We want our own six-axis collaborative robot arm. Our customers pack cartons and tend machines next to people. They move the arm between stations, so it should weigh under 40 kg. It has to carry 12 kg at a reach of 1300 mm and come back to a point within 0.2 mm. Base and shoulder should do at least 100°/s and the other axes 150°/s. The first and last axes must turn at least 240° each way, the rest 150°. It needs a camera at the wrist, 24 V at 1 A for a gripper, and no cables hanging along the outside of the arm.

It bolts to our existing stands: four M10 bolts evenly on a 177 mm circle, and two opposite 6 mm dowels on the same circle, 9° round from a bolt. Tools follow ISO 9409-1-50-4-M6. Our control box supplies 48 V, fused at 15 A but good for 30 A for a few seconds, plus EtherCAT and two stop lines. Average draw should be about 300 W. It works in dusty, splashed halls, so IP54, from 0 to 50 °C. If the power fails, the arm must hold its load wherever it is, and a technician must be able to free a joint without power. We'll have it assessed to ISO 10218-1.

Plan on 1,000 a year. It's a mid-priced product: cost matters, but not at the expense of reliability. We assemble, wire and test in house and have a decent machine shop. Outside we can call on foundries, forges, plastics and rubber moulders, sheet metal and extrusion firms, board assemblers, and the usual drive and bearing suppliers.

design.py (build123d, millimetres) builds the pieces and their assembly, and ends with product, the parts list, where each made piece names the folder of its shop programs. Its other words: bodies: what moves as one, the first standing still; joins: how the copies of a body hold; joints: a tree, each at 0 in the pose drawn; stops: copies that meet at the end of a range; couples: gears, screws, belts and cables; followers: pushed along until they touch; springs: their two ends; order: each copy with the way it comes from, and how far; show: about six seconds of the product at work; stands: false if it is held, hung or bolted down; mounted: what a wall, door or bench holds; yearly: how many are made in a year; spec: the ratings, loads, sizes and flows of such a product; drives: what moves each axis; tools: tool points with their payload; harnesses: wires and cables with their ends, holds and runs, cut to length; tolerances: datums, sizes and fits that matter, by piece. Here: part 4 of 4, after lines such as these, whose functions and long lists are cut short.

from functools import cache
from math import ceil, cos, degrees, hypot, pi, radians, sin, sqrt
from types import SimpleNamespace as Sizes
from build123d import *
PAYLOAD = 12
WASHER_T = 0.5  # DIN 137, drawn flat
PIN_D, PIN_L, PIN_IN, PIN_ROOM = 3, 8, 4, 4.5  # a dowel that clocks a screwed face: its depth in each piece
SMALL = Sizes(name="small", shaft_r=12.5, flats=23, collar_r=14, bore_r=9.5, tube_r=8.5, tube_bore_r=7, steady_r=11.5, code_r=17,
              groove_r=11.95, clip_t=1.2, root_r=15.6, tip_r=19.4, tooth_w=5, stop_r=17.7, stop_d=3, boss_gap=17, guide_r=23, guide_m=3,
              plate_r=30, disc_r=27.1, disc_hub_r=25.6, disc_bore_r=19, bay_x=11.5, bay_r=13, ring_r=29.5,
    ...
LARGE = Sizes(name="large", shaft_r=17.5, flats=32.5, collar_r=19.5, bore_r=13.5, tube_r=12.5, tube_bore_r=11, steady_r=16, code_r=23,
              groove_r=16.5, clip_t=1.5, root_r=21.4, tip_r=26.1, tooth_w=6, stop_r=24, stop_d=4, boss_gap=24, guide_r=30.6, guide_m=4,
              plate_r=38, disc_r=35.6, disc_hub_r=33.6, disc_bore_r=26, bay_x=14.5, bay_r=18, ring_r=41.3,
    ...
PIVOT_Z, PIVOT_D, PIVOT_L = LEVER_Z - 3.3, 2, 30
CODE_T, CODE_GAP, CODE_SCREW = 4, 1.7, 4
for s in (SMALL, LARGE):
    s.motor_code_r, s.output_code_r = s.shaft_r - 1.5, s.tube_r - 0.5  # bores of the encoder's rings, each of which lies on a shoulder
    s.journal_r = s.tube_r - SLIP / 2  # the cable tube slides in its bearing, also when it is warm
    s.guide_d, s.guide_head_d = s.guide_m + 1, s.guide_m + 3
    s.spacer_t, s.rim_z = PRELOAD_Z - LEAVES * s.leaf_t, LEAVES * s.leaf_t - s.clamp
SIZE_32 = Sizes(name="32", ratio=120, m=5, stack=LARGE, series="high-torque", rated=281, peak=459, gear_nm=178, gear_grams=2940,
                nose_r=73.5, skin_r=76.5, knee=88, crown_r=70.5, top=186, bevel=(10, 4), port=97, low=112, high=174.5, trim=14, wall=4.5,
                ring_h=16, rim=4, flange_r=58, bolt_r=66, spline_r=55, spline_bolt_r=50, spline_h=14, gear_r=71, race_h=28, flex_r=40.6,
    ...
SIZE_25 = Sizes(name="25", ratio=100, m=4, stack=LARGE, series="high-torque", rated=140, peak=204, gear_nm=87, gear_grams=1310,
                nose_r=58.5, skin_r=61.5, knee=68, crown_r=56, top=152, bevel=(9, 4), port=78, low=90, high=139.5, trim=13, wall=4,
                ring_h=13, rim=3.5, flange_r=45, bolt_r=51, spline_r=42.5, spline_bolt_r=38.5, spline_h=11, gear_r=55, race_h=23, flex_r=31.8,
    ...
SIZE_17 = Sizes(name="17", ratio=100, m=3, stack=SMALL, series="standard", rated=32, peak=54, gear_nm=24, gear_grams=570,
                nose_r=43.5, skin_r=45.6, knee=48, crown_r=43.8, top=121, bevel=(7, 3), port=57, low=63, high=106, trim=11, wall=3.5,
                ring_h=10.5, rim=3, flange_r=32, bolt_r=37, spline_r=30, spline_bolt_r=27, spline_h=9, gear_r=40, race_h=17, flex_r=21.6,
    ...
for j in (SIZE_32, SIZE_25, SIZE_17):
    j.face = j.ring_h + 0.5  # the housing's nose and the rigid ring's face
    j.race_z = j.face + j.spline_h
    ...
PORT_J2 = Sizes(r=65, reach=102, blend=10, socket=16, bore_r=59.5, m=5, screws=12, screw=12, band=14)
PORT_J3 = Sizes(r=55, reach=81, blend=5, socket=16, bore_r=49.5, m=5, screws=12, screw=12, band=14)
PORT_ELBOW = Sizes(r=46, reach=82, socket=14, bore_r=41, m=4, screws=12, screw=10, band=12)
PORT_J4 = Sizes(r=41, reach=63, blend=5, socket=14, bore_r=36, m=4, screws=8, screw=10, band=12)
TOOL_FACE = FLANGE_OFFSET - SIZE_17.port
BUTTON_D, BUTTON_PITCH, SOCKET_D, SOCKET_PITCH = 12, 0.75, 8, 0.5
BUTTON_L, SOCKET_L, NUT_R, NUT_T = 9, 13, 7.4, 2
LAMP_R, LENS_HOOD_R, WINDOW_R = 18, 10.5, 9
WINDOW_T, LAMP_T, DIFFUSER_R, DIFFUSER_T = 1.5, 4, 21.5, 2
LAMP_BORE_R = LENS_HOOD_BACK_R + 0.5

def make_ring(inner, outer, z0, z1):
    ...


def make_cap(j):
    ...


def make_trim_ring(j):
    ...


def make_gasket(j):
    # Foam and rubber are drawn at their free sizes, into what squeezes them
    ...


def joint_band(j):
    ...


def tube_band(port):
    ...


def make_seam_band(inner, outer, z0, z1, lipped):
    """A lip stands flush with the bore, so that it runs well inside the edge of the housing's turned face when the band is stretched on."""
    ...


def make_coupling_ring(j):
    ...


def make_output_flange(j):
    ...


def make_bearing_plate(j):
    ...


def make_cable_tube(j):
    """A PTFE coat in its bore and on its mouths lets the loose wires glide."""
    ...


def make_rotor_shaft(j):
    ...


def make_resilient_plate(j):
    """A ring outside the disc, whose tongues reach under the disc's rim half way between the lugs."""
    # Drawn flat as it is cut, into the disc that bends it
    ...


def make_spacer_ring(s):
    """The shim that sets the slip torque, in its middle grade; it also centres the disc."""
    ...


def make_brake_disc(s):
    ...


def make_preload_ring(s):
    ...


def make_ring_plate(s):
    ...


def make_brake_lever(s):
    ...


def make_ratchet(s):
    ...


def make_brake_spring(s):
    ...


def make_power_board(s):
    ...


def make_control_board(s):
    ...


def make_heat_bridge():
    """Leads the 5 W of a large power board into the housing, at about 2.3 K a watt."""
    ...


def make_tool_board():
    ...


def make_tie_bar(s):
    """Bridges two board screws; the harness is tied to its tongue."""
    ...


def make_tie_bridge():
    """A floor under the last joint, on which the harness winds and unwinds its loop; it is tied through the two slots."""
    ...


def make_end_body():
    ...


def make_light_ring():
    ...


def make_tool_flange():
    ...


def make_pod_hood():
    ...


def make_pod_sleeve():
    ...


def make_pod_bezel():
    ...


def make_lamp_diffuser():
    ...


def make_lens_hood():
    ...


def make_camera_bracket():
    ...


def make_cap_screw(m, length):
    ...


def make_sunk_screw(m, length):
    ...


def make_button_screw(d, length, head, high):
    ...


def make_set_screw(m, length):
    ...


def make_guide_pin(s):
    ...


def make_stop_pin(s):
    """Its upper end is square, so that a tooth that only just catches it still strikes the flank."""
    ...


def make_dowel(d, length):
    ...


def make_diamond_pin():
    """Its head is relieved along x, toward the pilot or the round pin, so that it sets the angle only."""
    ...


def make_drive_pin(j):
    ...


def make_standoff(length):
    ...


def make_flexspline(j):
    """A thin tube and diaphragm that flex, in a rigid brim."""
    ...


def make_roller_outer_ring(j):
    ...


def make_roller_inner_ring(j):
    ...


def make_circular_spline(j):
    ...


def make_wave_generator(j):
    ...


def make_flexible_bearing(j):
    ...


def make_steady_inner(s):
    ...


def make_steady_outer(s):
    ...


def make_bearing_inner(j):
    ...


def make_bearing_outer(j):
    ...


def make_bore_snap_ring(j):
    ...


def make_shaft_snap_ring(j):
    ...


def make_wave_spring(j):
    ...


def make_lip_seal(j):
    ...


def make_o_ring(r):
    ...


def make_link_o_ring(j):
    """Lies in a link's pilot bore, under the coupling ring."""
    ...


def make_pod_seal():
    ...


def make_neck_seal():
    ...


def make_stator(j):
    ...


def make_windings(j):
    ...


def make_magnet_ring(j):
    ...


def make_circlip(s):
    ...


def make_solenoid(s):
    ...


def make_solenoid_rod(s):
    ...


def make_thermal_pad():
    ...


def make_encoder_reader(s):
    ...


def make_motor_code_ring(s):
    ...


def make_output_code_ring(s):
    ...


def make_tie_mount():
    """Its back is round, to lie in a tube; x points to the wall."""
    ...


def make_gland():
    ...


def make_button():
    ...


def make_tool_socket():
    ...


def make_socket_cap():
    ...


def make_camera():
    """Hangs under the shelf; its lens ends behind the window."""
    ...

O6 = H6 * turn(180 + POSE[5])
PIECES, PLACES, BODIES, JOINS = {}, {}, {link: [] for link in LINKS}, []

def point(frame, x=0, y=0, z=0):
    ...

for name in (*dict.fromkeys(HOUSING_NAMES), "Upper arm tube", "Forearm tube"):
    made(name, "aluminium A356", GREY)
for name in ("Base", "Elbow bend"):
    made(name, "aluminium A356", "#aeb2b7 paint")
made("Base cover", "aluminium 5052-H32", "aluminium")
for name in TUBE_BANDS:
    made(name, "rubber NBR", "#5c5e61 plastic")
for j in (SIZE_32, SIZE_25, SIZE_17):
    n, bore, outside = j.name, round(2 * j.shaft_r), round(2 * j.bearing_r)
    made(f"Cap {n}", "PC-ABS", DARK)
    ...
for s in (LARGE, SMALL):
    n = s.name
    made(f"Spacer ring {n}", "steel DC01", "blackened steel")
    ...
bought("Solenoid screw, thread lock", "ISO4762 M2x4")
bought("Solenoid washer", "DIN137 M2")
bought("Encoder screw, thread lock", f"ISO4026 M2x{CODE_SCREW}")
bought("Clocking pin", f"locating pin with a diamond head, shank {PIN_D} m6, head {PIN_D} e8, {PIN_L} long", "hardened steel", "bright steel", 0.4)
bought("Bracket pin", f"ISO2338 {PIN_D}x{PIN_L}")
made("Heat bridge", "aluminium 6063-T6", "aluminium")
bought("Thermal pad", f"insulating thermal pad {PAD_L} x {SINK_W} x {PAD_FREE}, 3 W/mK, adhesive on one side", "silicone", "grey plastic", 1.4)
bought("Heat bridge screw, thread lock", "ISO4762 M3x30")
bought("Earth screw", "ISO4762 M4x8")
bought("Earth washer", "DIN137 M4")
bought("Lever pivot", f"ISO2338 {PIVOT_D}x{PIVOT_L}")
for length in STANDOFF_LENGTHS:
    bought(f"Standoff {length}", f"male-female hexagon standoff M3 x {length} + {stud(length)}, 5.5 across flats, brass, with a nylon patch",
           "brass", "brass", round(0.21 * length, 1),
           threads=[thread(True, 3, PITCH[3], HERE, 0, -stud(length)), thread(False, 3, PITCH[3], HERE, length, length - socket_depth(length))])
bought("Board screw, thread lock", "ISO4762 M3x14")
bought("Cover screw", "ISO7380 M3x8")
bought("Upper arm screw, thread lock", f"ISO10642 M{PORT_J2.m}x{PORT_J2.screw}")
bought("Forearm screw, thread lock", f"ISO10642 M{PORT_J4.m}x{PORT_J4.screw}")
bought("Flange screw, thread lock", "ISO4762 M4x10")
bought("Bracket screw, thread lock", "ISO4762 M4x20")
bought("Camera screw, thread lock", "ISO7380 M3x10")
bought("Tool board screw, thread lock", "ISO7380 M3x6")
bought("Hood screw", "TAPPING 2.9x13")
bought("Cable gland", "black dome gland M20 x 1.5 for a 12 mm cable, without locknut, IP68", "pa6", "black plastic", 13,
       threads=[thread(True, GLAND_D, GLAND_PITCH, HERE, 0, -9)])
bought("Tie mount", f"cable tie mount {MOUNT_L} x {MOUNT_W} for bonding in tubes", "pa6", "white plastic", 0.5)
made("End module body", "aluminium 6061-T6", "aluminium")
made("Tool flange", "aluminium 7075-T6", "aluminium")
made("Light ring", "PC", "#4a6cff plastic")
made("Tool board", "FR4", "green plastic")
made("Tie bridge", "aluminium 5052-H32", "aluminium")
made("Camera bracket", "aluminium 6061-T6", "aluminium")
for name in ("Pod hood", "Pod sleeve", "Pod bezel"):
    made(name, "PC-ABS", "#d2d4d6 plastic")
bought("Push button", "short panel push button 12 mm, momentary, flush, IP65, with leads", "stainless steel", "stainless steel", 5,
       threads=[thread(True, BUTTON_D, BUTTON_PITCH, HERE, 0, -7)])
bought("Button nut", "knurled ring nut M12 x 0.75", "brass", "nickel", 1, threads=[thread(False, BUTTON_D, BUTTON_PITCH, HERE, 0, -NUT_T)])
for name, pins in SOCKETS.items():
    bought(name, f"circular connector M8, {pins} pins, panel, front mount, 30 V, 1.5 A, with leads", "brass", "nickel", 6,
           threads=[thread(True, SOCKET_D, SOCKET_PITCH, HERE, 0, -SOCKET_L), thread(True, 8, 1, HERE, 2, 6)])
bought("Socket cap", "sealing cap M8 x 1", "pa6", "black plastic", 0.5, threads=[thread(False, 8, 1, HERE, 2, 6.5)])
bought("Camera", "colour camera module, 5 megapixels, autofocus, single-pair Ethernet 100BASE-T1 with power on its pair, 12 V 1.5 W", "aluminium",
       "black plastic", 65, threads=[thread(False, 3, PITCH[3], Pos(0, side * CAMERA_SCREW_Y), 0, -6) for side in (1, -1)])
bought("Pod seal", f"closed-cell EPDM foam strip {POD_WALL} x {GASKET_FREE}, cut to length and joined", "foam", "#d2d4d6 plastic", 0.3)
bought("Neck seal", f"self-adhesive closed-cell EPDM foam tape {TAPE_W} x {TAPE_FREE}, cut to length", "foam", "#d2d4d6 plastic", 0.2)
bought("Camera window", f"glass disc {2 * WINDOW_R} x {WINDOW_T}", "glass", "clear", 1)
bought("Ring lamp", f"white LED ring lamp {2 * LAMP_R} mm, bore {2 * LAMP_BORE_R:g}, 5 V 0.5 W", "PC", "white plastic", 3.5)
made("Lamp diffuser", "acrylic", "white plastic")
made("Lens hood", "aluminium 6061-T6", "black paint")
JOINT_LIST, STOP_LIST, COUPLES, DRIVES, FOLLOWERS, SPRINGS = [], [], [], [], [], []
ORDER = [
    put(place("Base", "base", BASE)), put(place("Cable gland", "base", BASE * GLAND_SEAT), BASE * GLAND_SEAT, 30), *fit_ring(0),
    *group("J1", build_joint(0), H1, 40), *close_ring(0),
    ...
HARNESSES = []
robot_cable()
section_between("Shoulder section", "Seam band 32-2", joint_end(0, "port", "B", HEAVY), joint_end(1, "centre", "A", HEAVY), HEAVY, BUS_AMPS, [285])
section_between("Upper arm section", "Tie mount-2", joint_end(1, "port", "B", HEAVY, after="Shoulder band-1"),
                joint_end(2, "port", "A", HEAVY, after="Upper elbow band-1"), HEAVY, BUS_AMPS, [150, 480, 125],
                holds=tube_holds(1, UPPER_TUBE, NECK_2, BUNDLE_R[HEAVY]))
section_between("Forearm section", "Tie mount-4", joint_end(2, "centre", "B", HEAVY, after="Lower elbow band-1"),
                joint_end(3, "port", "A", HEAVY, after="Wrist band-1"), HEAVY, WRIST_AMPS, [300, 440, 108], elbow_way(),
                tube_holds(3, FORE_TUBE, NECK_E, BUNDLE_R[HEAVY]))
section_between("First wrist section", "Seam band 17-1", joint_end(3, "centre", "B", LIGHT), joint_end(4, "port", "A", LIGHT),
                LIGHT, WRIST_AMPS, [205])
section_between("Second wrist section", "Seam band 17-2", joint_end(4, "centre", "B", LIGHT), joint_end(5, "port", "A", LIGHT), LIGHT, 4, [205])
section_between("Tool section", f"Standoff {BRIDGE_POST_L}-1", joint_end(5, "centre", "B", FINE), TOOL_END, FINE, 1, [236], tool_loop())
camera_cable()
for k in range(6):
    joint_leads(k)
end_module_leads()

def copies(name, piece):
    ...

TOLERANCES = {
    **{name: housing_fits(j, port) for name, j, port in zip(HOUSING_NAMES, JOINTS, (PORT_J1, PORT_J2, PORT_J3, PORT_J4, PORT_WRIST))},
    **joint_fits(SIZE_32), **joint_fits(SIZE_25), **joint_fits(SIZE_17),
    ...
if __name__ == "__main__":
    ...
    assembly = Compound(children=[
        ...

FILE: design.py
        *copies("Shoulder band", make_seam_band(*tube_band(PORT_J2))),  # Shoulder band
        *copies("Upper elbow band", make_seam_band(*tube_band(PORT_J3))),  # Upper elbow band
        *copies("Lower elbow band", make_seam_band(*tube_band(PORT_ELBOW))),  # Lower elbow band
        *copies("Wrist band", make_seam_band(*tube_band(PORT_J4))),  # Wrist band
        *copies("Cap 32", make_cap(SIZE_32)),  # Cap 32
        *copies("Trim ring 32", make_trim_ring(SIZE_32)),  # Trim ring 32
        *copies("Cap gasket 32", make_gasket(SIZE_32)),  # Cap gasket 32
        *copies("Coupling ring 32", make_coupling_ring(SIZE_32)),  # Coupling ring 32
        *copies("Output flange 32", make_output_flange(SIZE_32)),  # Output flange 32
        *copies("Bearing plate 32", make_bearing_plate(SIZE_32)),  # Bearing plate 32
        *copies("Cable tube 32", make_cable_tube(SIZE_32)),  # Cable tube 32
        *copies("Rotor shaft 32", make_rotor_shaft(SIZE_32)),  # Rotor shaft 32
        *copies("Flexspline 32", make_flexspline(SIZE_32)),  # Flexspline 32
        *copies("Crossed roller outer ring 32", make_roller_outer_ring(SIZE_32)),  # Crossed roller outer ring 32
        *copies("Crossed roller inner ring 32", make_roller_inner_ring(SIZE_32)),  # Crossed roller inner ring 32
        *copies("Circular spline 32", make_circular_spline(SIZE_32)),  # Circular spline 32
        *copies("Wave generator 32", make_wave_generator(SIZE_32)),  # Wave generator 32
        *copies("Flexible bearing 32", make_flexible_bearing(SIZE_32)),  # Flexible bearing 32
        *copies("Stator 32", make_stator(SIZE_32)),  # Stator 32
        *copies("Stator windings 32", make_windings(SIZE_32)),  # Stator windings 32
        *copies("Rotor 32", make_magnet_ring(SIZE_32)),  # Rotor 32
        *copies("Input bearing inner ring 32", make_bearing_inner(SIZE_32)),  # Input bearing inner ring 32
        *copies("Input bearing outer ring 32", make_bearing_outer(SIZE_32)),  # Input bearing outer ring 32
        *copies("Wave spring 32", make_wave_spring(SIZE_32)),  # Wave spring 32
        *copies("Lip seal 32", make_lip_seal(SIZE_32)),  # Lip seal 32
        *copies("Bore snap ring 32", make_bore_snap_ring(SIZE_32)),  # Bore snap ring 32
        *copies("Shaft snap ring 32", make_shaft_snap_ring(SIZE_32)),  # Shaft snap ring 32
        *copies("Gear O-ring 32", make_o_ring(SIZE_32.spline_seal_r)),  # Gear O-ring 32
        *copies("Brim O-ring 32", make_o_ring(SIZE_32.brim_seal_r)),  # Brim O-ring 32
        *copies("Link O-ring 32", make_link_o_ring(SIZE_32)),  # Link O-ring 32
        *copies("Resilient plate 32", make_resilient_plate(SIZE_32)),  # Resilient plate 32
        *copies("Drive pin 32", make_drive_pin(SIZE_32)),  # Drive pin 32
        *copies("Seam band 32", make_seam_band(*joint_band(SIZE_32))),  # Seam band 32
        *copies("Joint screw M5, thread lock", make_cap_screw(SIZE_32.m, SIZE_32.screw)),  # Joint screw M5, thread lock
        *copies("Gear screw M5, thread lock", make_cap_screw(SIZE_32.m, SIZE_32.gear_screw)),  # Gear screw M5, thread lock
        *copies("Cap 25", make_cap(SIZE_25)),  # Cap 25
        *copies("Trim ring 25", make_trim_ring(SIZE_25)),  # Trim ring 25
        *copies("Cap gasket 25", make_gasket(SIZE_25)),  # Cap gasket 25
        *copies("Coupling ring 25", make_coupling_ring(SIZE_25)),  # Coupling ring 25
        *copies("Output flange 25", make_output_flange(SIZE_25)),  # Output flange 25
        *copies("Bearing plate 25", make_bearing_plate(SIZE_25)),  # Bearing plate 25
        *copies("Cable tube 25", make_cable_tube(SIZE_25)),  # Cable tube 25
        *copies("Rotor shaft 25", make_rotor_shaft(SIZE_25)),  # Rotor shaft 25
        *copies("Flexspline 25", make_flexspline(SIZE_25)),  # Flexspline 25
        *copies("Crossed roller outer ring 25", make_roller_outer_ring(SIZE_25)),  # Crossed roller outer ring 25
        *copies("Crossed roller inner ring 25", make_roller_inner_ring(SIZE_25)),  # Crossed roller inner ring 25
        *copies("Circular spline 25", make_circular_spline(SIZE_25)),  # Circular spline 25
        *copies("Wave generator 25", make_wave_generator(SIZE_25)),  # Wave generator 25
        *copies("Flexible bearing 25", make_flexible_bearing(SIZE_25)),  # Flexible bearing 25
        *copies("Stator 25", make_stator(SIZE_25)),  # Stator 25
        *copies("Stator windings 25", make_windings(SIZE_25)),  # Stator windings 25
        *copies("Rotor 25", make_magnet_ring(SIZE_25)),  # Rotor 25
        *copies("Input bearing inner ring 25", make_bearing_inner(SIZE_25)),  # Input bearing inner ring 25
        *copies("Input bearing outer ring 25", make_bearing_outer(SIZE_25)),  # Input bearing outer ring 25
        *copies("Wave spring 25", make_wave_spring(SIZE_25)),  # Wave spring 25
        *copies("Lip seal 25", make_lip_seal(SIZE_25)),  # Lip seal 25
        *copies("Bore snap ring 25", make_bore_snap_ring(SIZE_25)),  # Bore snap ring 25
        *copies("Shaft snap ring 25", make_shaft_snap_ring(SIZE_25)),  # Shaft snap ring 25
        *copies("Gear O-ring 25", make_o_ring(SIZE_25.spline_seal_r)),  # Gear O-ring 25
        *copies("Brim O-ring 25", make_o_ring(SIZE_25.brim_seal_r)),  # Brim O-ring 25
        *copies("Link O-ring 25", make_link_o_ring(SIZE_25)),  # Link O-ring 25
        *copies("Resilient plate 25", make_resilient_plate(SIZE_25)),  # Resilient plate 25
        *copies("Drive pin 25", make_drive_pin(SIZE_25)),  # Drive pin 25
        *copies("Seam band 25", make_seam_band(*joint_band(SIZE_25))),  # Seam band 25
        *copies("Joint screw M4, thread lock", make_cap_screw(SIZE_25.m, SIZE_25.screw)),  # Joint screw M4, thread lock
        *copies("Gear screw M4, thread lock", make_cap_screw(SIZE_25.m, SIZE_25.gear_screw)),  # Gear screw M4, thread lock
        *copies("Cap 17", make_cap(SIZE_17)),  # Cap 17
        *copies("Trim ring 17", make_trim_ring(SIZE_17)),  # Trim ring 17
        *copies("Cap gasket 17", make_gasket(SIZE_17)),  # Cap gasket 17
        *copies("Coupling ring 17", make_coupling_ring(SIZE_17)),  # Coupling ring 17
        *copies("Output flange 17", make_output_flange(SIZE_17)),  # Output flange 17
        *copies("Bearing plate 17", make_bearing_plate(SIZE_17)),  # Bearing plate 17
        *copies("Cable tube 17", make_cable_tube(SIZE_17)),  # Cable tube 17
        *copies("Rotor shaft 17", make_rotor_shaft(SIZE_17)),  # Rotor shaft 17
        *copies("Flexspline 17", make_flexspline(SIZE_17)),  # Flexspline 17
        *copies("Crossed roller outer ring 17", make_roller_outer_ring(SIZE_17)),  # Crossed roller outer ring 17
        *copies("Crossed roller inner ring 17", make_roller_inner_ring(SIZE_17)),  # Crossed roller inner ring 17
        *copies("Circular spline 17", make_circular_spline(SIZE_17)),  # Circular spline 17
        *copies("Wave generator 17", make_wave_generator(SIZE_17)),  # Wave generator 17
        *copies("Flexible bearing 17", make_flexible_bearing(SIZE_17)),  # Flexible bearing 17
        *copies("Stator 17", make_stator(SIZE_17)),  # Stator 17
        *copies("Stator windings 17", make_windings(SIZE_17)),  # Stator windings 17
        *copies("Rotor 17", make_magnet_ring(SIZE_17)),  # Rotor 17
        *copies("Input bearing inner ring 17", make_bearing_inner(SIZE_17)),  # Input bearing inner ring 17
        *copies("Input bearing outer ring 17", make_bearing_outer(SIZE_17)),  # Input bearing outer ring 17
        *copies("Wave spring 17", make_wave_spring(SIZE_17)),  # Wave spring 17
        *copies("Lip seal 17", make_lip_seal(SIZE_17)),  # Lip seal 17
        *copies("Bore snap ring 17", make_bore_snap_ring(SIZE_17)),  # Bore snap ring 17
        *copies("Shaft snap ring 17", make_shaft_snap_ring(SIZE_17)),  # Shaft snap ring 17
        *copies("Gear O-ring 17", make_o_ring(SIZE_17.spline_seal_r)),  # Gear O-ring 17
        *copies("Brim O-ring 17", make_o_ring(SIZE_17.brim_seal_r)),  # Brim O-ring 17
        *copies("Link O-ring 17", make_link_o_ring(SIZE_17)),  # Link O-ring 17
        *copies("Resilient plate 17", make_resilient_plate(SIZE_17)),  # Resilient plate 17
        *copies("Drive pin 17", make_drive_pin(SIZE_17)),  # Drive pin 17
        *copies("Seam band 17", make_seam_band(*joint_band(SIZE_17))),  # Seam band 17
        *copies("Joint screw M3, thread lock", make_cap_screw(SIZE_17.m, SIZE_17.screw)),  # Joint screw M3, thread lock
        *copies("Gear screw M3, thread lock", make_cap_screw(SIZE_17.m, SIZE_17.gear_screw)),  # Gear screw M3, thread lock
        *copies("Spacer ring large", make_spacer_ring(LARGE)),  # Spacer ring large
        *copies("Brake disc large", make_brake_disc(LARGE)),  # Brake disc large
        *copies("Preload ring large", make_preload_ring(LARGE)),  # Preload ring large
        *copies("Ring plate large", make_ring_plate(LARGE)),  # Ring plate large
        *copies("Brake lever large", make_brake_lever(LARGE)),  # Brake lever large
        *copies("Ratchet large", make_ratchet(LARGE)),  # Ratchet large
        *copies("Power board large", make_power_board(LARGE)),  # Power board large
        *copies("Control board large", make_control_board(LARGE)),  # Control board large
        *copies("Tie bar large", make_tie_bar(LARGE)),  # Tie bar large
        *copies("Encoder reader large", make_encoder_reader(LARGE)),  # Encoder reader large
        *copies("Motor encoder ring large", make_motor_code_ring(LARGE)),  # Motor encoder ring large
        *copies("Output encoder ring large", make_output_code_ring(LARGE)),  # Output encoder ring large
        *copies("Tube bearing inner ring large", make_steady_inner(LARGE)),  # Tube bearing inner ring large
        *copies("Tube bearing outer ring large", make_steady_outer(LARGE)),  # Tube bearing outer ring large
        *copies("Stop pin large", make_stop_pin(LARGE)),  # Stop pin large
        *copies("Guide pin large", make_guide_pin(LARGE)),  # Guide pin large
        *copies("Brake spring large", make_brake_spring(LARGE)),  # Brake spring large
        *copies("Brake solenoid large", make_solenoid(LARGE)),  # Brake solenoid large
        *copies("Solenoid rod large", make_solenoid_rod(LARGE)),  # Solenoid rod large
        *copies("Circlip large", make_circlip(LARGE)),  # Circlip large
        *copies("Spacer ring small", make_spacer_ring(SMALL)),  # Spacer ring small
        *copies("Brake disc small", make_brake_disc(SMALL)),  # Brake disc small
        *copies("Preload ring small", make_preload_ring(SMALL)),  # Preload ring small
        *copies("Ring plate small", make_ring_plate(SMALL)),  # Ring plate small
        *copies("Brake lever small", make_brake_lever(SMALL)),  # Brake lever small
        *copies("Ratchet small", make_ratchet(SMALL)),  # Ratchet small
        *copies("Power board small", make_power_board(SMALL)),  # Power board small
        *copies("Control board small", make_control_board(SMALL)),  # Control board small
        *copies("Tie bar small", make_tie_bar(SMALL)),  # Tie bar small
        *copies("Encoder reader small", make_encoder_reader(SMALL)),  # Encoder reader small
        *copies("Motor encoder ring small", make_motor_code_ring(SMALL)),  # Motor encoder ring small
        *copies("Output encoder ring small", make_output_code_ring(SMALL)),  # Output encoder ring small
        *copies("Tube bearing inner ring small", make_steady_inner(SMALL)),  # Tube bearing inner ring small
        *copies("Tube bearing outer ring small", make_steady_outer(SMALL)),  # Tube bearing outer ring small
        *copies("Stop pin small", make_stop_pin(SMALL)),  # Stop pin small
        *copies("Guide pin small", make_guide_pin(SMALL)),  # Guide pin small
        *copies("Brake spring small", make_brake_spring(SMALL)),  # Brake spring small
        *copies("Brake solenoid small", make_solenoid(SMALL)),  # Brake solenoid small
        *copies("Solenoid rod small", make_solenoid_rod(SMALL)),  # Solenoid rod small
        *copies("Circlip small", make_circlip(SMALL)),  # Circlip small
        *copies("Solenoid screw, thread lock", make_cap_screw(2, 4)),  # Solenoid screw, thread lock
        *copies("Solenoid washer", make_ring(1.1, 2.5, 0, WASHER_T)),  # Solenoid washer
        *copies("Clocking pin", make_diamond_pin()),  # Clocking pin
        *copies("Bracket pin", make_dowel(PIN_D, PIN_L)),  # Bracket pin
        *copies("Encoder screw, thread lock", make_set_screw(2, CODE_SCREW)),  # Encoder screw, thread lock
        *copies("Heat bridge", make_heat_bridge()),  # Heat bridge
        *copies("Thermal pad", make_thermal_pad()),  # Thermal pad
        *copies("Heat bridge screw, thread lock", make_cap_screw(3, 30)),  # Heat bridge screw, thread lock
        *copies("Earth screw", make_cap_screw(4, 8)),  # Earth screw
        *copies("Earth washer", make_ring(2.15, 4.5, 0, WASHER_T)),  # Earth washer
        *copies("Lever pivot", make_dowel(PIVOT_D, PIVOT_L)),  # Lever pivot
        *copies("Standoff 6", make_standoff(6)),  # Standoff 6
        *copies("Standoff 7", make_standoff(7)),  # Standoff 7
        *copies("Standoff 8", make_standoff(8)),  # Standoff 8
        *copies("Standoff 12", make_standoff(12)),  # Standoff 12
        *copies("Standoff 15", make_standoff(15)),  # Standoff 15
        *copies("Standoff 50", make_standoff(50)),  # Standoff 50
        *copies("Standoff 55", make_standoff(55)),  # Standoff 55
        *copies("Standoff 65", make_standoff(65)),  # Standoff 65
        *copies("Board screw, thread lock", make_cap_screw(3, 14)),  # Board screw, thread lock
        *copies("Cover screw", make_button_screw(3, 8, 5.7, 1.65)),  # Cover screw
        *copies("Camera screw, thread lock", make_button_screw(3, 10, 5.7, 1.65)),  # Camera screw, thread lock
        *copies("Tool board screw, thread lock", make_button_screw(3, 6, 5.7, 1.65)),  # Tool board screw, thread lock
        *copies("Hood screw", make_button_screw(2.9, 13, 5.5, 2.4)),  # Hood screw
        *copies("Upper arm screw, thread lock", make_sunk_screw(PORT_J2.m, PORT_J2.screw)),  # Upper arm screw, thread lock
        *copies("Forearm screw, thread lock", make_sunk_screw(PORT_J4.m, PORT_J4.screw)),  # Forearm screw, thread lock
        *copies("Flange screw, thread lock", make_cap_screw(4, 10)),  # Flange screw, thread lock
        *copies("Bracket screw, thread lock", make_cap_screw(4, 20)),  # Bracket screw, thread lock
        *copies("Cable gland", make_gland()),  # Cable gland
        *copies("End module body", make_end_body()),  # End module body
        *copies("Tool flange", make_tool_flange()),  # Tool flange
        *copies("Light ring", make_light_ring()),  # Light ring
        *copies("Tool board", make_tool_board()),  # Tool board
        *copies("Camera bracket", make_camera_bracket()),  # Camera bracket
        *copies("Pod hood", make_pod_hood()),  # Pod hood
        *copies("Pod sleeve", make_pod_sleeve()),  # Pod sleeve
        *copies("Pod bezel", make_pod_bezel()),  # Pod bezel
        *copies("Pod seal", make_pod_seal()),  # Pod seal
        *copies("Neck seal", make_neck_seal()),  # Neck seal
        *copies("Tie bridge", make_tie_bridge()),  # Tie bridge
        *copies("Tie mount", make_tie_mount()),  # Tie mount
        *copies("Socket cap", make_socket_cap()),  # Socket cap
        *copies("Camera", make_camera()),  # Camera
        *copies("Digital socket", make_tool_socket()),  # Digital socket
        *copies("Analogue socket", make_tool_socket()),  # Analogue socket
        *copies("Push button", make_button()),  # Push button
        *copies("Button nut", make_ring(BUTTON_D / 2, NUT_R, -NUT_T, 0)),  # Button nut
        *copies("Camera window", make_ring(0, WINDOW_R, 0, WINDOW_T)),  # Camera window
        *copies("Ring lamp", make_ring(LAMP_BORE_R, LAMP_R, 0, LAMP_T)),  # Ring lamp
        *copies("Lamp diffuser", make_lamp_diffuser()),  # Lamp diffuser
        *copies("Lens hood", make_lens_hood()),  # Lens hood
    ])

product = {
    "name": "Six-axis collaborative robot arm, 12 kg, 1300 mm",
    "yearly": 1000,
    "pieces": PIECES,
    "bodies": BODIES,
    "joins": JOINS,
    "joints": JOINT_LIST,
    "stops": STOP_LIST,
    "couples": COUPLES,
    "followers": FOLLOWERS,
    "springs": SPRINGS,
    "drives": DRIVES,
    "tools": [{"on": "Tool flange-1", "at": point(O6, z=-TOOL_FACE), "payload_kg": PAYLOAD}],
    "order": ORDER,
    "harnesses": HARNESSES,
    "show": [
        {"move": {"J2": -14, "J3": -8, "J4": 30}, "seconds": 0.9},
        {"move": {"J1": -110, "J2": -8, "J3": -15, "J4": 66, "J5": -3, "J6": 90}, "seconds": 1.5},
        {"move": {"J1": -110, "J2": 26, "J3": -22, "J4": 39, "J5": -3, "J6": 275}, "seconds": 1.4},
        {"move": {"J1": -40, "J2": -14, "J3": -25, "J4": 45, "J5": 35, "J6": 90}, "seconds": 1.5},
        {"move": {"J1": 0, "J2": 0, "J3": 0, "J4": 0, "J5": 0, "J6": 0}, "seconds": 1.2},
    ],
    "stands": False,
    "mounted": ["Base-1"],  # by the cell's four M10 bolts and two pins
    "tolerances": TOLERANCES,
    "spec": {"grams": 32800, "volts": 48, "watts": 300, "ip": 54, "celsius": [0, 50], "mates": [["Tool flange-1", "PCD 50"], ["Base-1", "PCD 177"]]},
}
